**Hand-over after the visit: bare quadcopter frame with landing gear**

The customer is a specialist maker of long-range drone kits who sells through dealers. They need 3,000 frames a year for 15-inch (381 mm) propellers. Owners add motors, electronics, camera and battery.

**Loads**
- Take-off mass is up to 5 kg, including 2 kg of payload. Battery and payload press on the top with 35 N.
- Each motor lifts 25 N, turns against 1.2 N m, runs at 3,000 to 8,000 rpm and weighs about 250 g with its propeller.
- At full lift a motor may rise 2 mm at most. Motor faces stay within 1° of the body.
- It must survive a level touchdown at 1 m/s and stand on a 20° slope.

**Size**
- 650 g at most.
- Propeller circles 50 mm apart or more.
- The bare frame fits a 550 x 550 x 165 mm case tray.
- A sensor pod 85 mm long and 95 mm tall under the body clears the ground.

**Must fit**
- Motors: four M4 on a 30 mm circle, three 3.5 mm leads each, kept safe from propellers and ground.
- Controller stack: 30.5 mm square, M3, 25 mm tall.
- Video transmitter: 20 mm square M2, or 30.5 mm M3.
- Camera: 19 x 19 mm, M2 side screws, tilting from level to 30°.
- 20 mm battery straps, an SMA aerial socket, a 3 or 5 mm T aerial, and two 8 mm payload rails 60 mm apart.

It flies outdoors at 0 to 40 °C and lands in wet grass. Dealers want to stock one spare arm that fits every corner and goes on with hex keys.

The aim is 70 euros ex works, for about 190 in the shop. The maker is a small plastics and light-metal shop. It has no extraction for carbon dust and nowhere to leave glued work to cure.

**Design reasoning**

**Where the motors and the ground must be**

Two limits fix the motor positions. Neighbouring propellers need 381 + 50 = 431 mm between axes, so each motor sits at least 305 mm from the centre. The case tray allows about 357 mm with a 45 mm motor seat. I take 315 mm. The axes are then 445 mm apart, the propeller circles clear each other by 64 mm, and the frame is 491 mm square. I stay near the short end because an arm's deflection grows with the cube of its length.

Height is squeezed the same way. The pod needs 95 mm below the body and the tray gives 165 mm in all. The 25 mm controller stack wants a deck gap of 28 mm. With two 2 mm plates and 2 mm battery pads the body is 34 mm deep. I put its underside 112 mm up, which makes 146 mm overall.

**An arm that stays stiff without carbon**

Carbon tube is the obvious arm, but the shop can't cut it safely. A flat aluminium bar is cheap, but 4 x 12 mm laid flat, about the section area of a thin 16 mm tube, has only a twentieth of the tube's bending stiffness. It also leaves the leads outside. So the arm is a 6061-T6 tube, 16 mm outside and 14 mm inside.

I treat the tube as held at two points, 63 and 104.5 mm from the centre. The overhang to the motor is 210.5 mm and the second moment is 1,331 mm⁴. At 25 N the tip rises 25 x 210.5² x 252 / (3 x 69,000 x 1,331) = 1.0 mm. In phenolic tube, at about 10 GPa, it would be 7 mm. The bending moment at the outer hold is 5.3 N m. With the cross hole taken out of the top and bottom walls, that gives about 46 MPa before the hole's own stress peak, against a yield of about 240 MPa.

**Holding a round tube level**

A round tube in a clamp can turn, and then the motor leans. Glue would stop it, but there is nowhere to cure it. Clamping friction alone depends on nylon that creeps and takes up water. I therefore put hollow stainless dowels, 4 mm outside, through clamp and tube, with the M3 screws inside them. There are two at the root and one at the motor end. In 4.05 mm tube holes a dowel can lean 0.05 in 16 mm, or 0.18°, so the two ends together give 0.36°. The smooth dowels also keep screw threads off the motor leads. They leave 5 mm of the bore free on each side, so two leads pass on one side and one on the other.

Each root dowel is 30.6 mm long and ends 0.4 mm below the screw head. The screw can therefore squeeze the slit collar onto the tube before it meets the dowel. The collar's upper jaw has a 4.1 mm hole and slides on its dowel; the lower jaw grips at 3.95 mm.

The dowels stand in both plates, so the two plates work as a pair of flanges 30 mm apart. The root moment of 25 x 252 = 6.3 N m becomes 210 N of push in one plate and pull in the other. If both dowels share it, the bottom plate's 0.8 mm of bearing depth, past the dowel's chamfer, sees 105 / (4 x 0.8) = 33 MPa. The motor's 1.2 N m puts only 29 N sideways on each root dowel.

**Plates, mouldings and the cost**

The decks and camera plates are 2 mm phenolic laminate, drilled and routed. Its dust needs extraction too, which the shop must confirm it has. Aluminium of the same thickness would add about 110 g and break the mass limit. Thinner metal would leave little depth in the bottom plate, where press nut and dowel share one hole.

Each kit needs four root clamps and four motor paddles, 24,000 pieces a year. Milling them would not fit 70 euros, so they are moulded in PA6-GF30. The tube seats need draft to leave the mould, so they are drilled straight afterwards, and the dowel holes are reamed in the same jig. All four arms are the same.

The paddle's 45 mm disc has a 4.5 mm floor. Its diagonal slots take the M4 motor screws on 30 mm. A window in the socket's nose leads the wires into the tube.

**Landing gear**

Four separate legs would each need a stiff foot on a thin plate. I join left and right in one moulded arch, and use two alike, 114 mm apart. That leaves 102 mm between them for the pod. Each is moulded flat in PA6-GF30, 12 mm deep, with two chords and a 4 mm web. Hooks for the rails and clips for the skids come in the same shot. The skids are 8 x 5 mm phenolic tubes, 265 mm long and 224 mm apart, pushed through the clips.

**Camera and aerials**

Two upright plates stand 23 mm apart in the nose. A 2 mm TPU shim on each narrows the bay to the 19 mm camera and turns with it. A peg in an arc slot stops the tilt at 0 and 35°. The pivot is 14 mm above the deck, and the camera's half diagonal is 13.4 mm, so it can turn between the decks. A TPU base on the tail standoffs holds the SMA socket and the T aerial.

**Putting it together**

Press nuts go into the bottom plate first, then arches, skids and long standoffs. Each arm is built and dowelled on the bench, set in from above and held by one screw from below. Camera plates, aerial base, top plate, its 18 screws and the pads follow. Screws without a lock nut carry a locking patch.

To change an arm, the owner removes those 18 screws and one from below. Two sizes of hex key do the whole frame. The spare must be a complete arm with clamp and paddle, because a bare tube needs its dowels pressed out.

**Check against the brief**

- Mass: about 550 g estimated, so met even if the pieces come out 20 g heavier.
- Propeller gap 64 mm; tray size 491 x 491 x 146 mm: met.
- Pod: met, with 102 mm of length and 109 mm of height under the arm screws' tips. With payload rails fitted, it has 52 mm of width between them.
- Motor rise: to be tested. The tube takes 1.0 mm, which leaves 1 mm for clamp, paddle and plates.
- Motor faces: to be tested. Play in the dowel holes allows 0.36° of twist, and at full lift the tube's bend tips the motor 0.39° along the arm. The nylon's give and the reaming jigs' scatter come on top.
- Motor speed: a weak spot. The tube's 25 N/mm with 250 g gives about 50 Hz, which is 3,000 rpm, and the nylon's give lowers it. Propellers need balancing, and this needs a test. As drawn the arm can resonate at idle, so the customer must be asked for a higher lowest speed; a somewhat stiffer arm would only resonate further up the speed range.
- Deck load of 35 N: met. Half of it on a 23 mm strip between posts 72 mm apart gives 12 MPa, and twice that at full lift, against about 100 MPa for the laminate in bending.
- Touchdown: to be tested. The 2.5 J gives an estimated 105 MPa at the arch web's corner, against about 110 MPa. That is the gear's limit, and 5% is too little on an estimate: the web's 4 mm or its corner's 3 mm radius has to grow.
- Slope: met. With the centre of mass 200 mm up, it tips sideways at 29°. Fore and aft it stands on the arches' feet, 63 mm from the middle, so past 17° it rocks about 2° onto the skid ends and stands there.
- Motor, controller, transmitter, strap, aerial and rail fits: met. The three leads bundle to 7.5 mm and the paddle's window is 8 x 8.5 mm. From there they lie inside the arm, away from propellers and ground.
- Camera tilt: met, 0 to 35°.
- Weather: wet grass met for the metals; soaked laminate, cold and heat to be tested. The dowels are stainless and the aluminium is anodised. Blackened screws and nuts would rust if left wet, so all screws, lock nuts and press nuts are A2 stainless. It costs somewhat more and seizes more easily when driven fast, so the screws are driven slowly. A landing at 0 °C, where the nylon is least tough, is to be tested, and so are motor rise and touchdown at 40 °C, where it is softest.
- One spare arm, hex keys only: to be tested, at the price of 19 screws. The arm's short standoff is round, so it must be held by hand against the locking patch of its last screw. The motor's leads run through the arm, so they must first be freed at the controller. If they are soldered there, that takes an iron, so the customer must be asked how they connect.
- Cost: not costed. Moulds, pieces and assembly must be priced against the 70 euros before release. Stock aluminium tube, routed sheet, moulded clamps and paddles, and one-piece arches serve it.

One more point is open: the full 49 N weight on one front skid tip, 79.5 mm beyond its arch, gives 92 MPa. A nose-first landing may break a skid, which pulls out for replacement; the customer has yet to say whether spares go in the kit.

design.py (build123d, millimetres) builds the pieces and their assembly, and ends with product, the parts list, where each made piece names the folder of its shop programs. Its other words: bodies: what moves as one, the first standing still; joins: how the copies of a body hold; joints: a tree, each at 0 in the pose drawn; holds_by: the pair that keeps a setting, or hand, or load; stops: copies that meet at the end of a range; order: each copy with the way it comes from, and how far; show: about six seconds of the product at work; part_of: the larger machine; carries: the load of its use; yearly: how many are made in a year; spec: the ratings, loads, sizes and flows of such a product; tools: tool points with their payload.

FILE: design.py
"""15-inch quadcopter frame kit with landing gear. Nose toward -y. Motors, boards, camera and battery are the buyer's."""
import math

from build123d import *


LAMINATE = "phenolic laminate"
ARM_STOCK = "aluminium 6061-T6"
NYLON = "PA6-GF30"
draft_angle = 1
m3, m3_clear, m3_cored, m2_clear = 3, 3.2, 3.4, 2.2
nut_af, nut_h, lock_nut_h, nut_play = 5.5, 2.4, 4, 0.15

# Heights
plate_t, gap = 2, 28
belly_z = 112  # underside of the bottom plate
floor_z = belly_z + plate_t
arm_z = floor_z + gap / 2
roof_z = floor_z + gap
deck_z = roof_z + plate_t

# Arms: r runs along an arm from the middle of the frame, v across it
arm_angles = (45, 135, 225, 315)
motor_r = 315
tube_d, tube_bore, tube_length = 16, 14, 220
tube_r, root_play, end_play = 58, 0.1, 0.5  # the inner end is the datum of the cross holes and stops on its seat's floor; the saw's scatter goes to the outer end
clamp_floor_r = tube_r - root_play
post_r, block_screw_r, collar_screw_r, paddle_screw_r = 51, 63, 104.5, 263
peg_r, peg_v, peg_d, peg_hole = 71, 8, 2.3, 2.5
seat_d, sleeve_d, slit_w, lead_in = 16.1, 20, 1, 0.4

# Hollow dowels round the cross screws: they key each motor face level, carry the arm's moment into the plates, and keep the threads off the motor leads
dowel_d, dowel_chamfer = 4, 0.2
dowel_grip, dowel_slip, dowel_hole = 3.95, 4.05, 4.1  # pressed into the nylon, sliding through the tube, free in the plates and in the collar's upper jaw
squeeze = 0.4  # a screw can close its clamp by this much before it meets its dowel, so the slit collar grips the tube first; the screws take 0.3 N m over their lock's running torque
dowel_end_play = 0.1  # between an arm dowel and its nut

# Plate outline
corner_r = 1.5
waist_x, crotch_y, spine_x = 51.5, 69, 27.5
ear_r, ear_v, shoulder_r, shoulder_v = 112, 12, 81, 15
nose_y, lobe_y, lobe_r = -92, -102, 5
taper_y, horn_x, horn_y, tail_x, tail_y = 112, 18, 143, 13, 139
nose_post, mid_post, tail_post = (20, -96), (21, 116), (11, 135)
side_hole = (47, 16)

# Top plate windows
lead_slot_x, lead_bar_x, lead_bar_y = 3.75, 11, (-70, -61)
strap_x, strap_slot = 34, (24, 3.5)  # for 20 mm webbing; the two straps go on with the battery, through these slots or side by side round the waist
side_window = [(11, -10.5), (17, -10.5), (20, -7), (20, 7), (17, 10.5), (11, 10.5)]
arrow_window = [(0, 11.5), (8.5, 19), (11, 26.5), (-11, 26.5), (-8.5, 19)]
tail_window_at, tail_window = (13, 82), (10, 28)
plug_window = [(-12, 107), (12, 107), (12, 117), (8, 122), (-8, 122), (-12, 117)]

# Bottom plate windows
centre_hole = 16
belly_window_x, belly_window = 27, (13, 24)
stack_pitch = 30.5  # standard M3 flight controller stack
press_nut_shank, press_nut_l, press_nut_hole = 4.2, 0.9, dowel_hole  # under an arm, nut and dowel share a hole
arm_dowel_l = gap + 2 * plate_t - press_nut_l - dowel_end_play - squeeze
radio_y, radio_pitch = 90, 20  # 20 mm M2 and 30.5 mm M3 video transmitter patterns
tie_x, tie_slot, tie_ys = 5, (24, 3), (40, radio_y)
aerial_hole_y, aerial_hole = 122, 10

# Camera plates, as (y, height over the bottom plate)
cheek_x, tab_play = 12.5, 0.1
cheek_front = [(-92.5, 0), (-103, 13), (nose_y, gap + plate_t)]
cheek_back = [(-69, gap), (-69, 25), (-83, 22), (-83, 18), (-77, 10), (-64, 6), (-64, 0)]
horn_back, upper_tabs, lower_tabs, tab_w = -87, (-76,), (-86, -71), 5
tab_slot = (tab_w - 0.7, plate_t + 2 * tab_play)
lobe_x = cheek_x + tab_slot[1] / 2
pivot, pivot_d = (-91, 14), 3.2  # an M2 cap head (3.8) and its key pass behind the nose standoff, and the head bears on the plate
tilt_range, tilt_r, tilt_slot, tilt_peg = 35, 5.5, 2.5, 2.2
tilt_play = math.degrees((tilt_slot - tilt_peg) / 2 / tilt_r)
spare_holes = [(-89.5, 20.5), (-86.5, 7)]

# Camera holders: shims that narrow the bay to a 19 x 19 mm micro FPV camera and are keyed to it by their ledges. Its two M2 screws lock the tilt
camera_w, camera_play = 19, 0.2
holder_t, holder_r, holder_tip_r = cheek_x - plate_t / 2 - camera_w / 2, 3.5, 2
ledge_l, ledge_t, ledge_h = 5, 1.5, 1.5
hub_grip, hub_l = 0.3, plate_t - 0.3  # the hub ends inside the plate, so that the screw clamps plate, shim and camera together
peg_l, bead_r, bead_h = plate_t + 0.1, 1.5, 0.8  # a bead on the peg keeps the shim in the plate while the camera is out

# Root clamp
block_r, block_w, block_corner, block_wall = (55, 80), 29, 2.5, 2.2
tab_root, tab_end_r, post_play = 18, 4.5, 0.1
cradle_w, cradle_h = 9, 1  # stops the short standoff in line with its screws
cone_d, cone_l = 26, 3
gusset_t, gusset_r, collar_slit_r = 2.5, 89, 91
collar_boss_d, block_boss_d, rib_t = 11, 7.4, 1.6
stay_r, stay = 95.5, (11, 3.5)
lead_hole, lead_flare = 13.5, 16  # way for the motor leads, under the tube's bore so that they bear on nylon, and flared to pass the standoff

# Motor paddle, about the motor's axis
disc_r, disc_top, disc_bottom, rim_t = 22.5, 3, -5, 2
disc_floor = -1.5  # flat under the slots for the 9 mm washers of the motor's screws
mouth_x, neck_x, nose_x, slit_l = -60.5, -34, -25, 20
socket_floor_x = tube_r + tube_length + end_play - motor_r
paddle_screw_x = paddle_screw_r - motor_r
head_boss_d, head_boss_z, nut_boss_d, nut_boss_z = 8.5, 11.2, 9, -12.5
head_seat_d, head_seat_z, nut_seat_z = 5.8, 10, -9.5  # the M3 x 25 stands three pitches past its lock nut
paddle_dowel_l = head_seat_z - nut_seat_z - squeeze
window_w, window_end, ramp_end = 8.5, -28, -20
shaft_hole = 8.5
motor_slot = ((8, 0), 3.3 / 2, (15.5, 0), 4.5 / 2)  # on the diagonals: 4 x M4 on the standard 30 mm circle, and M3 on circles of 16 to 25 mm
vents = [(90, 9, 12, 4.5), (0, 9.5, 12, 5)]  # angle, from, to, width
pin_holes, pin_hole_d = [(15, 10), (-2, 18), (-18.5, 9.5)], 1.6
belly = [(-40, -9.5), (-9, disc_bottom)]  # the rim deepens toward the socket
flare = [(-41, 9.5), (-9, 22.5)]  # and blends into it along this cone
keel_v, keel_x = 5.5, (-36, -13.5)
paddle_ribs, paddle_rib_from = (22.5, 67.5, 112.5), 13

# Landing arch, as (x, height over the floor)
arch_y, arch_w, arch_draft, arch_web, arch_edge = 57, 12, 0.6, 4, 0.5
skid_d, skid_bore, skid_length = 8, 5, 265
skid_y = -10  # more overhang in front than behind
skid_x, clip_wall, clip_d, clip_mouth = 112, 2.5, 7.8, 7.2  # a light push fit: the clips spring open a little on the skid
clip_lead_l, clip_lead_angle = 1.5, 15
skid_z = skid_d / 2 + clip_wall
hook, hook_r, hook_d = (30, 86.5), 7, 7.85  # grips 8 mm payload rails, 60 mm apart
bar_t, tie_z, tie_t, tie_x_end, bay_x = 4, 94.5, 3, 25, 29
arch_screw_x = 14.5
nut_ledge = 1.2  # each lock nut lies in a slot with a floor and an end stop
arch_peg_x, arch_peg_d = 23, 3
leg_back = [(45.5, belly_z, 8), (63.5, 100.5, 120), (79, 85.5, 6), (106, 43, 150), (117.5, 17, 60), (119, 0, 6.5)]  # corners with their radii
leg_front = [(108.5, 0, 3), (106, 3, 1), (106, 13, 1), (111, 19, 5), (106, 35.5, 50), (82, 64, 130), (55, 82.5, 150), (38.5, 91.5, 4.5)]
leg_eye = [(32, 96.5, 1.5), (32, 108.5, 1.5), (43, 108.5, 8), (61, 98, 120), (76, 83.5, 8), (81.5, 75.5, 4), (76.5, 71, 4), (54, 86.5, 150)]
web_x, web_blend = 49, 3  # the web runs out into both chords on this radius, or a firm landing would crack its corner
hook_mouth, hook_angle = 7.6, 160  # wide enough to clip a rail in by hand
hook_lip = [(5, -hook_r, hook_r), (-5.5, -hook_r, 5), (-8, 0, 1), (-1.5, -2.5, 1), (-3, 3.5, 1)]  # about the rail's axis
pocket_ends = [((83, 68), 3.4), ((96.5, 52), 1.9)]
dimples = [((29, 93.8), 3), ((35.5, 90.5), 3.2), ((112.5, 15.5), 4)]  # round marks at the thickest places, sunk to the web so that these cool evenly
web_marks, web_mark_d = [(37, 105), pocket_ends[0][0]], 4.5  # ejector seats

# Standoffs, pads, antenna base
long_post_d, short_post_d, short_post_l = 5, 6, 21.4  # the long ones are knurled on the lathe and drawn smooth
tab_gap = short_post_l + post_play
post_thread, post_drilled, tap_drill = 6, 7.5, 2.5
pad, pad_t, pad_corner, pad_y = (60, 23), 2, 1, 40
sock_d, base_wall, sma_hole, sma_z = 9, 3, 6.5, 17  # SMA bulkhead socket
prong_x, prong_w, prong_z, prong_h = 12.5, 5, 5, 6
eyes, eye_wall = [(22.5, 5), (29, 3)], 2  # place along the prong, bore


def polar(r, angle, centre=(0, 0)):
    return centre[0] + r * math.cos(math.radians(angle)), centre[1] + r * math.sin(math.radians(angle))


def on_ear(r, v, way=1):
    """A point of the right rear (way 1) or right front (way -1) ear; v counts toward the body's side."""
    return (r + v) / math.sqrt(2), way * (r - v) / math.sqrt(2)


def both_sides(*points):
    return [(side * x, y) for x, y in points for side in (1, -1)]


def four_ways(*points):
    return both_sides(*[(x, way * y) for x, y in points for way in (1, -1)])


def rounded_polygon(points, radius):
    """A face through the points; a third number on a point is that corner's own radius, 0 for sharp."""
    with BuildSketch(mode=Mode.PRIVATE) as shape:
        Polygon(*[p[:2] for p in points], align=None)
        for x, y, *own in points:
            if r := own[0] if own else radius:
                fillet(shape.vertices().sort_by_distance((x, y, 0))[0], r)
    face = shape.sketch.face()
    return face if face.normal_at().Z > 0 else -face


def teardrop(a, ra, b, rb):
    """Two circles and their outer tangents."""
    heading = math.degrees(math.atan2(b[1] - a[1], b[0] - a[0]))
    spread = math.degrees(math.acos((ra - rb) / math.dist(a, b)))
    with BuildSketch(mode=Mode.PRIVATE) as shape:
        with BuildLine():
            big = ThreePointArc(polar(ra, heading + spread, a), polar(ra, heading + 180, a), polar(ra, heading - spread, a))
            small = ThreePointArc(polar(rb, heading - spread, b), polar(rb, heading, b), polar(rb, heading + spread, b))
            Line(big @ 1, small @ 0)
            Line(small @ 1, big @ 0)
        make_face()
    return shape.sketch.face()


def drafted(face, height, angle=draft_angle):
    """The face raised along z by height, its sides leaning in by angle (out, if that is negative)."""
    with BuildPart(mode=Mode.PRIVATE) as body:
        extrude(face, abs(height), dir=(0, 0, math.copysign(1, height)))
        sides = [f for f in body.faces() if abs(f.normal_at().Z) < 0.5]
        draft(sides, Plane(face.center(), z_dir=(0, 0, math.copysign(1, height))), angle)
    return body.part


def turned_x(profile):
    """A solid of revolution about x, from (x, radius) points."""
    with BuildPart(mode=Mode.PRIVATE) as body:
        with BuildSketch():
            Polygon((profile[0][0], 0), *profile, (profile[-1][0], 0), align=None)
        revolve(axis=Axis.X)
    return body.part


long_posts = both_sides(nose_post, mid_post, tail_post)
short_posts = [polar(post_r, a) for a in arm_angles]
arm_screws = [polar(r, a) for r in (block_screw_r, collar_screw_r) for a in arm_angles]
arch_screws = four_ways((arch_screw_x, arch_y))
arch_pegs = four_ways((arch_peg_x, arch_y))
stack_holes = four_ways((stack_pitch / 2, stack_pitch / 2))


def plate_outline(nose):
    """The outline that both plates share; nose is its right half from the middle to the standoff's lobe."""
    root_r = waist_x * math.sqrt(2) - shoulder_v
    crotch_r = crotch_y * math.sqrt(2) - ear_v
    ear = [(crotch_r, -ear_v, 4), (ear_r, -ear_v, corner_r), (ear_r, ear_v, corner_r), (shoulder_r + 3, ear_v, 3), (shoulder_r, shoulder_v, 3), (root_r, shoulder_v, 4)]
    half = [*nose, (lobe_x, lobe_y, lobe_r), (spine_x, lobe_y, lobe_r + 2), (spine_x, -crotch_y, 3),
            *[(*on_ear(r, v, -1), k) for r, v, k in ear], *[(*on_ear(r, v), k) for r, v, k in ear[::-1]],
            (spine_x, crotch_y, 3), (spine_x, taper_y, 20), (horn_x, horn_y, corner_r), (tail_x, tail_y, 2)]
    return rounded_polygon(half + [(-x, *rest) for x, *rest in half[::-1]], corner_r)


def make_top_plate():
    front, back = lead_bar_y
    notch_x, notch_y = lobe_x - tab_slot[1], horn_back + 0.8
    nose = [(lead_bar_x, back, 4), (lead_bar_x, front, 2), (lead_slot_x, front, 1), (lead_slot_x, nose_y, 3), (notch_x, nose_y, 0.5), (notch_x, notch_y, 1.05), (lobe_x, notch_y, 1.05)]
    with BuildPart() as plate:
        with BuildSketch():
            add(plate_outline(nose))
            with Locations(*long_posts, *short_posts, *arch_screws, *four_ways(side_hole)):
                Circle(m3_clear / 2, mode=Mode.SUBTRACT)
            with Locations(*arm_screws):
                Circle(dowel_hole / 2, mode=Mode.SUBTRACT)
            with Locations(*four_ways(on_ear(peg_r, peg_v), on_ear(peg_r, -peg_v))):
                Circle(peg_hole / 2, mode=Mode.SUBTRACT)
            with Locations(*both_sides(*[(cheek_x, y) for y in upper_tabs])):
                SlotCenterToCenter(*tab_slot, rotation=90, mode=Mode.SUBTRACT)
            with Locations(*both_sides((strap_x, 0))):
                SlotOverall(*strap_slot, rotation=90, mode=Mode.SUBTRACT)
            with PolarLocations(0, 2):
                add(rounded_polygon(side_window, corner_r), mode=Mode.SUBTRACT)
                add(rounded_polygon(arrow_window, corner_r), mode=Mode.SUBTRACT)
            with Locations(*both_sides(tail_window_at)):
                RectangleRounded(*tail_window, corner_r, mode=Mode.SUBTRACT)
            add(rounded_polygon(plug_window, corner_r), mode=Mode.SUBTRACT)
        extrude(amount=plate_t)
    return plate.part


def make_bottom_plate():
    with BuildPart() as plate:
        with BuildSketch():
            add(plate_outline([(lobe_x, nose_y, 2)]))
            with Locations(*long_posts, *short_posts, *arch_screws, *arch_pegs, *four_ways(side_hole)):
                Circle(m3_clear / 2, mode=Mode.SUBTRACT)
            with Locations(*four_ways(on_ear(peg_r, peg_v), on_ear(peg_r, -peg_v))):
                Circle(peg_hole / 2, mode=Mode.SUBTRACT)
            with Locations(*both_sides(*[(cheek_x, y) for y in lower_tabs])):
                SlotCenterToCenter(*tab_slot, rotation=90, mode=Mode.SUBTRACT)
            Circle(centre_hole / 2, mode=Mode.SUBTRACT)
            with Locations(*both_sides((belly_window_x, 0))):
                RectangleRounded(*belly_window, corner_r, mode=Mode.SUBTRACT)
            with Locations(*stack_holes, *arm_screws):
                Circle(press_nut_hole / 2, mode=Mode.SUBTRACT)
            with Locations((0, radio_y)):
                with GridLocations(radio_pitch, radio_pitch, 2, 2):
                    Circle(m2_clear / 2, mode=Mode.SUBTRACT)
                with GridLocations(stack_pitch, stack_pitch, 2, 2):
                    Circle(m3_clear / 2, mode=Mode.SUBTRACT)
            with Locations(*both_sides(*[(tie_x, y) for y in tie_ys])):
                SlotOverall(*tie_slot, rotation=90, mode=Mode.SUBTRACT)
            with Locations((0, aerial_hole_y)):
                Circle(aerial_hole / 2, mode=Mode.SUBTRACT)
        extrude(amount=plate_t)
    return plate.part


def make_camera_plate():
    """Lies flat: its x is the frame's y, its y the height over the bottom plate."""
    relief = 1.1
    with BuildPart() as plate:
        with BuildSketch():
            foot, tip, head = cheek_front
            add(rounded_polygon([(*foot, 0), (*tip, 8), (*head, 0), (horn_back, head[1], 0), (horn_back, gap, 0), (*cheek_back[0], 0), *cheek_back[1:-1], (*cheek_back[-1], 0)], 2))
            with Locations((horn_back + relief, gap)):
                Circle(relief, mode=Mode.SUBTRACT)
            for tabs, level in ((lower_tabs, 0), (upper_tabs, gap)):
                with Locations(*[(y, level) for y in tabs]):
                    Rectangle(tab_w, 2 * plate_t)
                    with GridLocations(tab_w + 2 * relief, 0, 2, 1):  # room for the cutter at the tabs' roots
                        Circle(relief, mode=Mode.SUBTRACT)
            with Locations(pivot):
                Circle(pivot_d / 2, mode=Mode.SUBTRACT)
            with BuildLine(mode=Mode.PRIVATE) as swing:
                CenterArc(pivot, tilt_r, tilt_play - tilt_range, tilt_range - 2 * tilt_play)
            SlotArc(swing.edge(), tilt_slot, mode=Mode.SUBTRACT)
            with Locations(*spare_holes):
                Circle(m2_clear / 2, mode=Mode.SUBTRACT)
        extrude(amount=plate_t)
    return plate.part


def make_camera_holder():
    """A soft shim whose hub turns stiffly in the camera plate; its peg ends the tilt in the plate's arc."""
    hub_r, ledge_y = (pivot_d + hub_grip) / 2, (camera_w + camera_play + ledge_t) / 2
    with BuildPart() as holder:
        with BuildSketch():
            add(teardrop((0, 0), holder_r, (tilt_r, 0), holder_tip_r))
            Rectangle(ledge_l, 2 * ledge_y + ledge_t)
        extrude(amount=-holder_t)
        with BuildSketch(Plane.XY.offset(-holder_t)):
            with GridLocations(0, 2 * ledge_y, 1, 2):
                Rectangle(ledge_l, ledge_t)
        extrude(amount=-ledge_h)
        Cylinder(hub_r, hub_l, align=(Align.CENTER, Align.CENTER, Align.MIN))
        chamfer(holder.edges().group_by(Axis.Z)[-1], 0.3)
        with BuildSketch(Plane.XZ):
            with Locations((tilt_r, 0)):
                Polygon((0, 0), (tilt_peg / 2, 0), (tilt_peg / 2, peg_l), (bead_r, peg_l), (bead_r, peg_l + 0.3), (tilt_peg / 2 - 0.2, peg_l + bead_h), (0, peg_l + bead_h), align=None)
        revolve(axis=Axis((tilt_r, 0, 0), (0, 0, 1)))
        Hole(m2_clear / 2)
    return holder.part


def make_arm_tube():
    """Along x from its inner end."""
    with BuildPart() as tube:
        with BuildSketch(Plane.YZ):
            Circle(tube_d / 2)
            Circle(tube_bore / 2, mode=Mode.SUBTRACT)
        extrude(amount=tube_length)
        with Locations(*[(r - tube_r, 0) for r in (block_screw_r, collar_screw_r, paddle_screw_r)]):
            Cylinder(dowel_slip / 2, 2 * tube_d, mode=Mode.SUBTRACT)
    return tube.part


def make_dowel(length):
    with BuildPart() as dowel:
        Cylinder(dowel_d / 2, length, align=(Align.CENTER, Align.CENTER, Align.MIN))
        chamfer(dowel.edges().filter_by(GeomType.CIRCLE), dowel_chamfer)
        Cylinder(m3_clear / 2, length, align=(Align.CENTER, Align.CENTER, Align.MIN), mode=Mode.SUBTRACT)
    return dowel.part


def make_arm_dowel():
    return make_dowel(arm_dowel_l)


def make_paddle_dowel():
    return make_dowel(paddle_dowel_l)


def make_skid():
    with BuildPart() as skid:
        with BuildSketch(Plane.XZ):
            Circle(skid_d / 2)
            Circle(skid_bore / 2, mode=Mode.SUBTRACT)
        extrude(amount=skid_length / 2, both=True)
    return skid.part


def tube_seat(mouth, floor, taper=0):
    """The room for an arm tube, from its lead-in to the drill's cone. taper: how much narrower the mould leaves its floor."""
    way, r, stock = math.copysign(1, floor - mouth), seat_d / 2, taper / 10
    step = r - lead_hole / 2
    return turned_x([(mouth - way, r + lead_in), (mouth, r + lead_in), (mouth + way * (lead_in + stock), r - stock), (floor + way * 0.3 * taper, r - taper / 2), (floor + way * 0.6 * step, r - step)])


def slit(mouth, root):
    """The level cut through both sides of a collar; it opens a little toward the mouth."""
    out = math.copysign(1, mouth - root)
    with BuildPart(mode=Mode.PRIVATE) as cut:
        with BuildSketch(Plane.XZ):
            Polygon((root, -slit_w / 2), (mouth + out, -slit_w / 2 - 0.2), (mouth + out, slit_w / 2 + 0.2), (root, slit_w / 2), align=None)
        extrude(amount=sleeve_d / 2 + 1, both=True)
    return cut.part


def make_root_clamp(taper=0, cross_hole=dowel_grip, jaw_hole=dowel_hole):
    """About the middle of the frame, its arm along +x."""
    inner, outer = block_r
    half, sleeve_r = gap / 2, sleeve_d / 2
    with BuildSketch() as block:
        with Locations(((inner + outer) / 2, 0)):
            RectangleRounded(outer - inner, block_w, block_corner)
    with BuildSketch() as pockets:  # cored from both plates' sides
        with Locations(((inner + outer) / 2, 0)):
            Rectangle(outer - inner - 2 * block_wall, block_w - 2 * block_wall)
            Rectangle(outer - inner, rib_t, mode=Mode.SUBTRACT)
        with Locations((peg_r, 0)):
            Rectangle(peg_d + 0.4, block_w, mode=Mode.SUBTRACT)
        with Locations((block_screw_r, 0)):
            Circle(block_boss_d / 2, mode=Mode.SUBTRACT)
    with BuildSketch() as stays:
        with Locations((stay_r, 0)):
            SlotOverall(*stay, rotation=90)
        with Locations(((outer + collar_screw_r) / 2 - 1, 0)):
            Rectangle(collar_screw_r - outer, rib_t + 0.6)
    with BuildSketch() as cradle:
        with Locations((post_r, 0)):
            Rectangle(inner + 1 - post_r, cradle_w, align=(Align.MIN, Align.CENTER))
            Circle((short_post_d + post_play) / 2, mode=Mode.SUBTRACT)
    tab = rounded_polygon([(inner + 1, -tab_root / 2, 0), (inner + 1, tab_root / 2, 0), (post_r - tab_end_r, 3), (post_r - tab_end_r, -3)], 4)
    gusset = rounded_polygon([(outer - 3, -block_w / 2 + 0.3, 0), (gusset_r, -sleeve_r - 2), (gusset_r, sleeve_r + 2), (outer - 3, block_w / 2 - 0.3, 0)], 1.5)
    with BuildPart() as clamp:
        for way in (1, -1):
            add(drafted(block.face(), way * half))
            for pocket in pockets.faces():
                add(drafted(Pos(0, 0, way * half) * pocket, -way * (half - gusset_t / 2)), mode=Mode.SUBTRACT)
            add(drafted(Pos(0, 0, way * tab_gap / 2) * tab, way * (half - tab_gap / 2)))
            extrude(Pos(0, 0, way * tab_gap / 2) * cradle.face(), cradle_h, dir=(0, 0, -way))
            with Locations(Plane.XY.offset(way * half / 2) * Location((collar_screw_r, 0), (90 - 90 * way, 0, 0))):
                Cone(collar_boss_d / 2 + 0.25, collar_boss_d / 2, half)
        add(drafted(stays.face(), -half, draft_angle * 0.6))
        extrude(gusset, gusset_t / 2, both=True)
        add(turned_x([(inner + 1, sleeve_r), (outer - 1, sleeve_r), (outer - 1, cone_d / 2), (outer, cone_d / 2), (outer + cone_l, sleeve_r), (ear_r - 0.6, sleeve_r), (ear_r, sleeve_r - 0.6)]))
        with Locations((peg_r, peg_v), (peg_r, -peg_v)):
            with Locations((0, 0, half), Location((0, 0, -half), (180, 0, 0))):
                Cone(peg_d / 2, peg_d / 2 - 0.15, plate_t - 0.2, align=(Align.CENTER, Align.CENTER, Align.MIN))
        add(tube_seat(ear_r, clamp_floor_r, taper), mode=Mode.SUBTRACT)
        add(turned_x([(inner - 0.5, lead_flare / 2 + 0.5), (inner + (lead_flare - lead_hole) / 2, lead_hole / 2), (clamp_floor_r, lead_hole / 2 - 0.05)]), mode=Mode.SUBTRACT)
        add(slit(ear_r, collar_slit_r), mode=Mode.SUBTRACT)
        with Locations((post_r, 0)):
            Cylinder(m3_cored / 2, 2 * gap, mode=Mode.SUBTRACT)
        with Locations((block_screw_r, 0), (collar_screw_r, 0)):
            Cylinder(cross_hole / 2, 2 * gap, mode=Mode.SUBTRACT)
        with Locations((collar_screw_r, 0, half)):  # the upper jaw slides on its dowel, so that the screw alone closes the collar
            Hole(jaw_hole / 2, half)
    return clamp.part


def paddle_outline(inset=0):
    return teardrop((0, 0), disc_r - inset, (neck_x + 3.5, 0), sleeve_d / 2 - 0.5 - inset)


def lead_room():
    """The hollow in the socket's nose, where the motor leads turn into the tube."""
    return turned_x([(socket_floor_x - 1, lead_hole / 2 + 0.3), (neck_x + 1, lead_hole / 2), (window_end - 1.5, window_w / 2 - 0.5)])


def make_motor_paddle(taper=0, cross_hole=dowel_grip):
    """About the motor's axis, level with the tube's; the arm comes from -x."""
    sleeve_r = sleeve_d / 2
    with BuildSketch() as ribs:
        for angle in paddle_ribs:
            for side in (1, -1):
                with Locations(Location(polar((paddle_rib_from + disc_r - 1) / 2, side * angle), side * angle)):
                    Rectangle(disc_r - 1 - paddle_rib_from, rib_t)
    with BuildSketch() as keels:  # they carry the disc back to the socket
        with Locations((sum(keel_x) / 2, keel_v), (sum(keel_x) / 2, -keel_v)):
            Rectangle(keel_x[1] - keel_x[0], rim_t + 0.3)
    with BuildSketch() as openings:
        Circle(shaft_hole / 2)
        with PolarLocations(0, 4, 45):
            add(teardrop(*motor_slot))
        for angle, start, end, width in vents:
            with PolarLocations((start + end) / 2, 2, angle):
                SlotCenterToCenter(end - start, width)
    window_start = socket_floor_x + end_play
    window = rounded_polygon([(window_start, -window_w / 2, 3.5), (window_end, -window_w / 2), (window_end, window_w / 2), (window_start, window_w / 2, 3.5)], 2)
    with BuildPart() as paddle:
        add(drafted(paddle_outline(), disc_top, 2 * draft_angle))
        add(drafted(paddle_outline(), -sleeve_r, 2 * draft_angle))
        fillet(paddle.edges().group_by(Axis.Z)[-1], 0.8)
        add(drafted(Pos(0, 0, disc_floor) * paddle_outline(rim_t + 0.3), -sleeve_d, -0.6 * draft_angle), mode=Mode.SUBTRACT)  # hollow below
        for rib in ribs.faces():
            add(drafted(rib, disc_bottom + 0.5))
        for keel in keels.faces():
            add(drafted(keel, -sleeve_r))
        with BuildSketch(Plane.XZ):
            Polygon(*belly, (sleeve_d + disc_r, disc_bottom), (sleeve_d + disc_r, -sleeve_d), (belly[0][0], -sleeve_d), align=None)
        extrude(amount=2 * disc_r, both=True, mode=Mode.SUBTRACT)
        add(turned_x([*flare, (0, 2 * disc_r), (2 * disc_r, 2 * disc_r)]), mode=Mode.INTERSECT)
        with BuildSketch():
            with BuildLine():
                Polyline((nose_x, 0), (mouth_x, 0), (mouth_x, sleeve_r - 0.6), (mouth_x + 0.6, sleeve_r), (neck_x, sleeve_r))
                TangentArc((neck_x, sleeve_r), (nose_x, 2), tangent=(1, 0))
                Line((nose_x, 2), (nose_x, 0))
            make_face()
        revolve(axis=Axis.X)
        with Locations((paddle_screw_x, 0, 0)):
            Cone(head_boss_d / 2 + 2.5, head_boss_d / 2, head_boss_z, align=(Align.CENTER, Align.CENTER, Align.MIN))
            Cone(nut_boss_d / 2, nut_boss_d / 2 + 3, -nut_boss_z, align=(Align.CENTER, Align.CENTER, Align.MAX))
        fillet(paddle.edges().group_by(Axis.Z)[-1], 0.8)
        with Locations((paddle_screw_x, 0, head_boss_z)):
            CounterBoreHole(cross_hole / 2, head_seat_d / 2, head_boss_z - head_seat_z)
        with BuildSketch(Plane.XY.offset(nut_seat_z)):
            with Locations((paddle_screw_x, 0)):
                RegularPolygon((nut_af + nut_play) / 2, 6, major_radius=False)
        extrude(amount=nut_boss_z - nut_seat_z, mode=Mode.SUBTRACT)
        add(tube_seat(mouth_x, socket_floor_x, taper), mode=Mode.SUBTRACT)
        add(lead_room(), mode=Mode.SUBTRACT)
        add(slit(mouth_x, mouth_x + slit_l), mode=Mode.SUBTRACT)
        for way in (1, -1):
            add(drafted(window, way * sleeve_d, -draft_angle), mode=Mode.SUBTRACT)
        with BuildSketch(Plane.XZ):  # ramp for the motor leads
            Polygon((window_end - 3, disc_top - 2), (ramp_end + 0.5, disc_top + 0.1), (ramp_end + 0.5, sleeve_d), (window_end - 3, sleeve_d), align=None)
        extrude(amount=window_w / 2 - 0.3, both=True, mode=Mode.SUBTRACT)
        for opening in openings.faces():
            for level in (disc_top, disc_floor):
                add(drafted(opening, level, -draft_angle), mode=Mode.SUBTRACT)
        with Locations(*[(x, side * y, disc_floor) for x, y in pin_holes for side in (1, -1)]):
            Cylinder(pin_hole_d / 2, disc_top - disc_floor, align=(Align.CENTER, Align.CENTER, Align.MIN), mode=Mode.SUBTRACT)
    return paddle.part


def clip_opening(centre, angle, bore, mouth, reach, flare):
    """Half of a C clip's room, from the arch's parting plane up: a round seat, and a mouth that flares toward angle."""
    throat = math.sqrt(bore**2 - mouth**2) / 2 + 0.4
    with BuildPart(mode=Mode.PRIVATE) as room:
        Cylinder(bore / 2, arch_w, align=(Align.CENTER, Align.CENTER, Align.MIN))  # a seat that grips has no draft
        with Locations((0, 0, arch_w / 2 - clip_lead_l)):
            Cone(bore / 2, bore / 2 + 2 * clip_lead_l * math.tan(math.radians(clip_lead_angle)), 2 * clip_lead_l, align=(Align.CENTER, Align.CENTER, Align.MIN))
        edge = [(0, mouth / 2), (throat, mouth / 2), (reach, mouth / 2 + flare)]
        add(drafted(rounded_polygon(edge + [(x, -y) for x, y in edge[::-1]], 0), arch_w, -arch_draft))
    return Location(centre, angle) * room.part


def nut_slots():
    """The rooms for an arch's two lock nuts, open toward +z: each nut slides in on two ledges until it stops under its screw."""
    width, height, stop = nut_af + nut_play, lock_nut_h + nut_play, -(nut_af + nut_play) / math.sqrt(3)
    with BuildSketch(mode=Mode.PRIVATE) as slots:
        with Locations(*both_sides((arch_screw_x, belly_z - bar_t))):
            Rectangle(width, height, align=(Align.CENTER, Align.MAX))
            Rectangle(m3_cored, height + nut_ledge + 1, align=(Align.CENTER, Align.MAX))
    with BuildPart(mode=Mode.PRIVATE) as rooms:
        for slot in slots.faces():
            add(drafted(Pos(0, 0, stop) * slot, arch_w / 2 - stop, -arch_draft))
        with Locations(*[(x, y, arch_w / 2 - 1) for x, y in both_sides((arch_screw_x, belly_z - bar_t - height / 2))]):
            add(drafted(Face.make_rect(width, height), 1, -20))  # lead-in
    return rooms.part


def make_landing_arch():
    """Lies flat: x across the frame, y the height over the floor, z along the skids."""
    half = [*leg_back, *leg_front, *[(hook[0] + x, hook[1] + z, r) for x, z, r in hook_lip], (tie_x_end, tie_z, 1.5)]
    outline = rounded_polygon(half + [(-x, *rest) for x, *rest in half[::-1]], 1)
    eye = rounded_polygon(leg_eye, 1)
    with BuildSketch() as window:
        add(eye)
        with Locations((web_x, 0)):
            Rectangle(skid_x, 2 * belly_z, align=(Align.MIN, Align.MIN), mode=Mode.INTERSECT)
        fillet(window.vertices().group_by(Axis.X)[0], web_blend)
    with BuildSketch() as bay:
        with Locations((0, (tie_z + tie_t + belly_z - bar_t) / 2)):
            RectangleRounded(2 * bay_x, belly_z - bar_t - tie_z - tie_t, 2)
        with Locations(*both_sides((arch_screw_x, belly_z - bar_t))):
            RectangleRounded(nut_af + nut_play + 2 * rib_t, 2 * (lock_nut_h + nut_play + nut_ledge), 1.5, mode=Mode.SUBTRACT)
    with BuildPart() as arch:
        add(drafted(outline, arch_w / 2, arch_draft))
        with BuildPart(mode=Mode.SUBTRACT):
            add(drafted(Pos(0, 0, arch_web / 2) * eye, arch_w / 2, -arch_draft))
            mirror(about=Plane.YZ)
        fillet(arch.faces().sort_by(Axis.Z)[-1].edges(), arch_edge)
        add(drafted(bay.face(), arch_w, -arch_draft), mode=Mode.SUBTRACT)
        with BuildPart(mode=Mode.SUBTRACT):
            extrude(window.face(), arch_web / 2, dir=(0, 0, 1))
            add(drafted(Pos(0, 0, arch_web / 2) * teardrop(*pocket_ends[0], *pocket_ends[1]), arch_w / 2, -draft_angle))
            for (x, y), d in dimples:
                with Locations((x, y, arch_web / 2)):
                    Cone(d / 2 - 0.1, d / 2, arch_w / 2, align=(Align.CENTER, Align.CENTER, Align.MIN))
            with Locations(*[(x, y, arch_web / 2) for x, y in web_marks]):
                Cylinder(web_mark_d / 2, 0.4)
            add(clip_opening((skid_x, skid_z), 180, clip_d, clip_mouth, clip_d + 1, 1.5))
            add(clip_opening(hook, hook_angle, hook_d, hook_mouth, hook_r + 0.5, 0.4))
            mirror(about=Plane.YZ)
        mirror(about=Plane.XY)
        add(nut_slots(), mode=Mode.SUBTRACT)
        with BuildSketch(Plane.XZ.offset(-belly_z)):
            with Locations(*both_sides((arch_screw_x, 0))):
                Circle(m3_cored / 2)
        extrude(amount=bar_t + 0.5, mode=Mode.SUBTRACT)
        with BuildSketch(Plane.XZ.offset(-belly_z - plate_t + 0.2)):
            with Locations(*both_sides((arch_peg_x, 0))):
                Circle(arch_peg_d / 2)
        extrude(amount=plate_t)
        chamfer(arch.edges().group_by(Axis.Y)[-1], lead_in)
    return arch.part


def make_standoff(d, length):
    with BuildPart() as post:
        Cylinder(d / 2, length, align=(Align.CENTER, Align.CENTER, Align.MIN))
        chamfer(post.edges().filter_by(GeomType.CIRCLE), 0.2)
        for end, way in ((0, 1), (length, -1)):
            with BuildSketch(Plane.XZ):
                bore = [(0, 0), (m3 / 2 + 0.15, 0), (m3 / 2, 0.15), (m3 / 2, post_thread), (tap_drill / 2, post_thread), (tap_drill / 2, post_drilled), (0, post_drilled + 0.3 * tap_drill)]
                Polygon(*[(r, end + way * depth) for r, depth in bore], align=None)
            revolve(axis=Axis.Z, mode=Mode.SUBTRACT)
    return post.part


def make_long_standoff():
    return make_standoff(long_post_d, gap)


def make_short_standoff():
    return make_standoff(short_post_d, short_post_l)


def make_battery_pad():
    with BuildPart() as rubber:
        with BuildSketch():
            RectangleRounded(*pad, pad_corner)
        extrude(amount=pad_t)
    return rubber.part


def make_antenna_base():
    """Stands on the bottom plate, midway between the tail standoffs; the eyes in its prongs hold a T aerial of either size."""
    post_x = tail_post[0]
    (near, near_d), (far, far_d) = eyes
    with BuildSketch() as plan:
        with Locations(*both_sides((post_x, 0))):
            Circle(sock_d / 2)
        with Locations((0, base_wall / 2)):
            Rectangle(2 * post_x, base_wall)
    with BuildPart() as base:
        for end in (0, gap):
            add(drafted(Pos(0, 0, prong_z) * plan.face(), end - prong_z))
        with BuildSketch(Plane.YZ.offset(prong_x - prong_w / 2)):
            with Locations((near / 2 + 1, prong_z)):
                Rectangle(near - 2, prong_h)
            add(teardrop((near, prong_z), near_d / 2 + eye_wall, (far, prong_z), far_d / 2 + eye_wall))
            for y, d in eyes:
                with Locations((y, prong_z)):
                    Circle(d / 2, mode=Mode.SUBTRACT)
        mirror(extrude(amount=prong_w), about=Plane.YZ)
        with Locations(*both_sides((post_x, 0))):
            Cylinder(long_post_d / 2, 3 * gap, mode=Mode.SUBTRACT)  # seats that grip have no draft
        with Locations(Plane.XZ * Location((0, sma_z))):
            Cylinder(sma_hole / 2, 3 * base_wall, mode=Mode.SUBTRACT)
    return base.part


def make_screw(length):
    """ISO 7380 M3."""
    with BuildPart() as screw:
        with BuildSketch(Plane.XZ):
            with BuildLine():
                Polyline((1.2, 1.65), (0, 1.65), (0, -length), (m3 / 2 - 0.35, -length), (m3 / 2, 0.35 - length), (m3 / 2, 0), (2.85, 0), (2.85, 0.25))
                RadiusArc((2.85, 0.25), (1.2, 1.65), -3)
            make_face()
        revolve(axis=Axis.Z)
        with BuildSketch(Plane.XY.offset(1.65)):
            RegularPolygon(1, 6, major_radius=False)
        extrude(amount=-1.1, mode=Mode.SUBTRACT)
    return screw.part


def make_cap_screw(length):
    """ISO 4762 M3."""
    with BuildPart() as screw:
        with BuildSketch(Plane.XZ):
            Polygon((0, 3), (0, -length), (m3 / 2 - 0.35, -length), (m3 / 2, 0.35 - length), (m3 / 2, 0), (2.75, 0), (2.75, 2.7), (2.5, 3), align=None)
        revolve(axis=Axis.Z)
        with BuildSketch(Plane.XY.offset(3)):
            RegularPolygon(1.25, 6, major_radius=False)
        extrude(amount=-1.6, mode=Mode.SUBTRACT)
    return screw.part


def make_lock_nut():
    """ISO 10511 M3, with its nylon ring."""
    with BuildPart() as nut:
        with BuildSketch():
            RegularPolygon(nut_af / 2, 6, major_radius=False)
        extrude(amount=nut_h)
        with Locations((0, 0, nut_h)):
            Cone(2.6, 2.2, lock_nut_h - nut_h, align=(Align.CENTER, Align.CENTER, Align.MIN))
        Hole(m3 / 2)
    return nut.part


def make_press_nut():
    with BuildPart() as nut:
        Cylinder(3.15, 1.5, align=(Align.CENTER, Align.CENTER, Align.MIN))
        Cylinder(press_nut_shank / 2, press_nut_l, align=(Align.CENTER, Align.CENTER, Align.MAX))
        Hole(m3 / 2)
    return nut.part


if __name__ == "__main__":
    camera_plate, holder, tube, clamp, paddle = make_camera_plate(), make_camera_holder(), make_arm_tube(), make_root_clamp(), make_motor_paddle()
    arch, skid, long_post, short_post, battery_pad = make_landing_arch(), make_skid(), make_long_standoff(), make_short_standoff(), make_battery_pad()
    screw = {length: make_screw(length) for length in (6, 10, 12, 35)}
    cap_screw, lock_nut, press_nut = make_cap_screw(25), make_lock_nut(), make_press_nut()
    arm_dowel, paddle_dowel = make_arm_dowel(), make_paddle_dowel()
    arms = [Pos(0, 0, arm_z) * Rot(0, 0, angle) for angle in arm_angles]
    flip, upright = Rot(180, 0, 0), Plane.YZ.location
    both_faces = [Pos(0, 0, belly_z) * flip, Pos(0, 0, deck_z)]
    holder_places = [Pos(side * (cheek_x - plate_t / 2), pivot[0], floor_z + pivot[1]) * upright * Rot(90 - 90 * side, 0, 0) for side in (1, -1)]
    assembly = Compound(children=[
        Pos(0, 0, belly_z) * make_bottom_plate(),  # Bottom plate-1
        Pos(0, 0, roof_z) * make_top_plate(),  # Top plate-1
        *[Pos(side * cheek_x - plate_t / 2, 0, floor_z) * upright * camera_plate for side in (1, -1)],  # Camera plate
        *[place * holder for place in holder_places],  # Camera holder
        *[arm * clamp for arm in arms],  # Root clamp
        *[arm * Pos(tube_r, 0, 0) * tube for arm in arms],  # Arm tube
        *[arm * Pos(motor_r, 0, 0) * paddle for arm in arms],  # Motor paddle
        *[Pos(x, y, belly_z + press_nut_l + dowel_end_play) * arm_dowel for x, y in arm_screws],  # Arm dowel
        *[arm * Pos(paddle_screw_r, 0, nut_seat_z + squeeze / 2) * paddle_dowel for arm in arms],  # Paddle dowel
        *[Rot(0, 0, angle) * Pos(0, arch_y, 0) * Rot(90, 0, 0) * arch for angle in (0, 180)],  # Landing arch
        *[Pos(side * skid_x, skid_y, skid_z) * skid for side in (1, -1)],  # Skid
        *[Pos(x, y, floor_z) * long_post for x, y in long_posts],  # Long standoff
        *[Pos(x, y, arm_z - short_post_l / 2) * short_post for x, y in short_posts],  # Short standoff
        Pos(0, tail_post[1], floor_z) * make_antenna_base(),  # Antenna base-1
        *[Pos(0, way * pad_y, deck_z) * battery_pad for way in (1, -1)],  # Battery pad
        *[Pos(x, y, belly_z) * flip * press_nut for x, y in stack_holes],  # Press nut
        *[Pos(x, y) * face * screw[6] for face in both_faces for x, y in long_posts],  # Standoff screw
        *[Pos(x, y) * face * screw[10] for face in both_faces for x, y in short_posts],  # Clamp screw
        *[Pos(x, y, deck_z) * screw[35] for x, y in arm_screws],  # Arm screw
        *[Pos(x, y, belly_z) * flip * press_nut for x, y in arm_screws],  # Arm nut
        *[arm * Pos(paddle_screw_r, 0, head_seat_z) * cap_screw for arm in arms],  # Paddle screw
        *[arm * Pos(paddle_screw_r, 0, nut_seat_z) * flip * lock_nut for arm in arms],  # Paddle nut
        *[Pos(x, y, floor_z) * screw[12] for x, y in arch_screws],  # Arch screw
        *[Pos(x, y, belly_z - bar_t) * flip * Rot(0, 0, 90) * lock_nut for x, y in arch_screws],  # Arch nut
    ])


def copies(name, count):
    return [f"{name}-{k}" for k in range(1, count + 1)]


def arch_steps(k, way):
    """An arch takes its nuts on the bench, then is set on its pegs under the bottom plate and screwed at once."""
    pair = (2 * k - 1, 2 * k)
    return [{"group": f"arch {k}", "steps": [
        {"put": [f"Landing arch-{k}"]},
        {"put": [f"Arch nut-{n}" for n in pair], "from": [0, -way, 0], "travel": 15}]},
        {"put": [f"@arch {k}"], "from": DOWN, "travel": 10},
        {"put": [f"Arch screw-{n}" for n in pair], "from": UP, "travel": 20}]


def arm_steps(k, angle):
    """An arm is built and dowelled on the bench, then set into the bottom plate and screwed before it is let go."""
    outward, inward = [*polar(1, angle), 0], [*polar(-1, angle), 0]
    return [{"group": f"arm {k}", "steps": [
        {"put": [f"Root clamp-{k}"]},
        {"put": [f"Arm tube-{k}"], "from": outward, "travel": 60},
        {"put": [f"Arm dowel-{k}", f"Arm dowel-{k + 4}"], "from": UP, "travel": 35},
        {"put": [f"Motor paddle-{k}"], "from": outward, "travel": 30},
        {"put": [f"Paddle dowel-{k}"], "from": UP, "travel": 25},
        {"put": [f"Paddle nut-{k}"], "from": DOWN, "travel": 10},
        {"put": [f"Paddle screw-{k}"], "from": UP, "travel": 30},
        {"put": [f"Short standoff-{k}"], "from": inward, "travel": 15}]},
        {"put": [f"@arm {k}"], "from": UP, "travel": 40},
        {"put": [f"Clamp screw-{k}"], "from": DOWN, "travel": 15}]


UP, DOWN = [0, 0, 1], [0, 0, -1]
CARBON, MATT = "#34363b plastic", "#2b2c30 plastic"
PATCH = "with nylon locking patch"  # DIN 267-28, on every screw that has no lock nut
product = {
    "name": "15-inch carbon quadcopter frame with landing gear",
    "yearly": 3000,
    "pieces": {
        "Bottom plate": {"folder": "bottom_plate", "material": LAMINATE, "finish": CARBON},
        "Top plate": {"folder": "top_plate", "material": LAMINATE, "finish": CARBON},
        "Camera plate": {"folder": "camera_plate", "material": LAMINATE, "finish": CARBON},
        "Camera holder": {"folder": "camera_holder", "material": "TPU", "finish": MATT},
        "Root clamp": {"folder": "root_clamp", "material": NYLON, "finish": MATT},
        "Arm tube": {"folder": "arm_tube", "material": ARM_STOCK, "finish": "#34363b anodised"},
        "Arm dowel": {"folder": "arm_dowel", "material": "stainless steel 304", "finish": "stainless steel"},
        "Paddle dowel": {"folder": "paddle_dowel", "material": "stainless steel 304", "finish": "stainless steel"},
        "Motor paddle": {"folder": "motor_paddle", "material": NYLON, "finish": MATT},
        "Landing arch": {"folder": "landing_arch", "material": NYLON, "finish": "black plastic"},
        "Skid": {"folder": "skid", "material": LAMINATE, "finish": "black plastic"},
        "Long standoff": {"folder": "long_standoff", "material": "aluminium 6061-T6", "finish": "black anodised"},
        "Short standoff": {"folder": "short_standoff", "material": "aluminium 6061-T6", "finish": "black anodised"},
        "Antenna base": {"folder": "antenna_base", "material": "TPU", "finish": MATT},
        "Battery pad": {"folder": "battery_pad", "material": "silicone", "finish": "#303236 rubber"},
        # All screws and nuts are A2 stainless, for landings in wet grass
        "Press nut": {"bought": "CLINCH M3", "finish": "stainless steel"},  # the knurled kind that is made for laminates
        "Standoff screw": {"bought": f"ISO7380 M3x6 {PATCH}", "finish": "stainless steel"},
        "Clamp screw": {"bought": f"ISO7380 M3x10 {PATCH}", "finish": "stainless steel"},
        "Arch screw": {"bought": "ISO7380 M3x12", "finish": "stainless steel"},
        "Paddle screw": {"bought": "ISO4762 M3x25", "finish": "stainless steel"},
        "Arm screw": {"bought": f"ISO7380 M3x35 {PATCH}", "finish": "stainless steel"},
        "Arm nut": {"bought": "CLINCH M3", "finish": "stainless steel"},  # as the press nuts; captive and low, so that the M3 x 35 stand three pitches past them
        "Paddle nut": {"bought": "ISO10511 M3", "finish": "stainless steel"},
        "Arch nut": {"bought": "ISO10511 M3", "finish": "stainless steel"},
    },
    "bodies": {"frame": ["Bottom plate-1"], "right holder": ["Camera holder-1"], "left holder": ["Camera holder-2"]},
    "joins": [
        *[[nut, "Bottom plate-1", "press"] for nut in copies("Press nut", 4) + copies("Arm nut", 8)],
        *[[f"Arm dowel-{n}", f"Root clamp-{k}", "press"] for k in (1, 2, 3, 4) for n in (k, k + 4)],
        *[[f"Paddle dowel-{k}", f"Motor paddle-{k}", "press"] for k in (1, 2, 3, 4)],
        *[[f"Skid-{k}", f"Landing arch-{a}", "press"] for k in (1, 2) for a in (1, 2)],  # open C clips that grip by their spring
        *[[f"Battery pad-{k}", "Top plate-1", "glue"] for k in (1, 2)],  # adhesive back
    ],
    # The buyer's camera ties the two holders into one tilt axis, set by hand; without it each is a joint of its own
    "joints": [
        {"name": f"camera tilt {side}", "type": "hinge", "on": "frame", "moves": f"{side} holder", "at": [way * cheek_x, pivot[0], floor_z + pivot[1]], "axis": [-1, 0, 0], "range": [0, tilt_range], "holds_by": [f"Camera holder-{k}", f"Camera plate-{k}"]}
        for k, side, way in ((1, "right", 1), (2, "left", -1))
    ],
    "stops": [{"joint": f"camera tilt {side}", "at": end, "between": [f"Camera holder-{k}", f"Camera plate-{k}"]} for k, side in ((1, "right"), (2, "left")) for end in (0, tilt_range)],
    "order": [
        {"put": ["Bottom plate-1"]},
        {"put": copies("Press nut", 4) + copies("Arm nut", 8), "from": DOWN, "travel": 10},
        *arch_steps(1, 1),
        *arch_steps(2, -1),
        {"put": copies("Skid", 2), "from": [0, -1, 0], "travel": 200},
        *[step for k in range(1, 7) for step in (
            {"put": [f"Long standoff-{k}"], "from": UP, "travel": 10},
            {"put": [f"Standoff screw-{k}"], "from": DOWN, "travel": 10})],
        *[step for k, angle in enumerate(arm_angles, 1) for step in arm_steps(k, angle)],
        *[step for k, way in ((1, 1), (2, -1)) for step in (
            {"group": f"cheek {k}", "steps": [{"put": [f"Camera plate-{k}"]}, {"put": [f"Camera holder-{k}"], "from": [-way, 0, 0], "travel": 10}]},
            {"put": [f"@cheek {k}"], "from": UP, "travel": 35})],
        {"put": ["Antenna base-1"], "from": UP, "travel": 35},
        {"put": ["Top plate-1"], "from": UP, "travel": 20},
        {"put": copies("Standoff screw", 12)[6:] + copies("Clamp screw", 8)[4:], "from": UP, "travel": 15},
        {"put": copies("Arm screw", 8), "from": UP, "travel": 40},
        {"put": copies("Battery pad", 2), "from": UP, "travel": 10},
    ],
    "show": [{"move": {"camera tilt right": angle, "camera tilt left": angle}, "seconds": 2} for angle in (tilt_range, 15, 0)],
    "part_of": "15-inch FPV quadcopter",  # sold without motors, so it has no drives
    "tools": [{"on": "Top plate-1", "at": [0, 0, deck_z], "payload_kg": 2}],
    "carries": [{"on": copies("Battery pad", 2), "newtons": 35}],  # battery and payload
    "spec": {
        "grams": 550,
        "mates": [["Bottom plate-1", "holes 30.5"], ["Motor paddle-1", "PCD 30"]],
        "loads": [{"on": f"Motor paddle-{k}", "newtons": 25, "way": UP, "at": [*polar(motor_r, angle), arm_z + disc_top]} for k, angle in enumerate(arm_angles, 1)],
    },
}
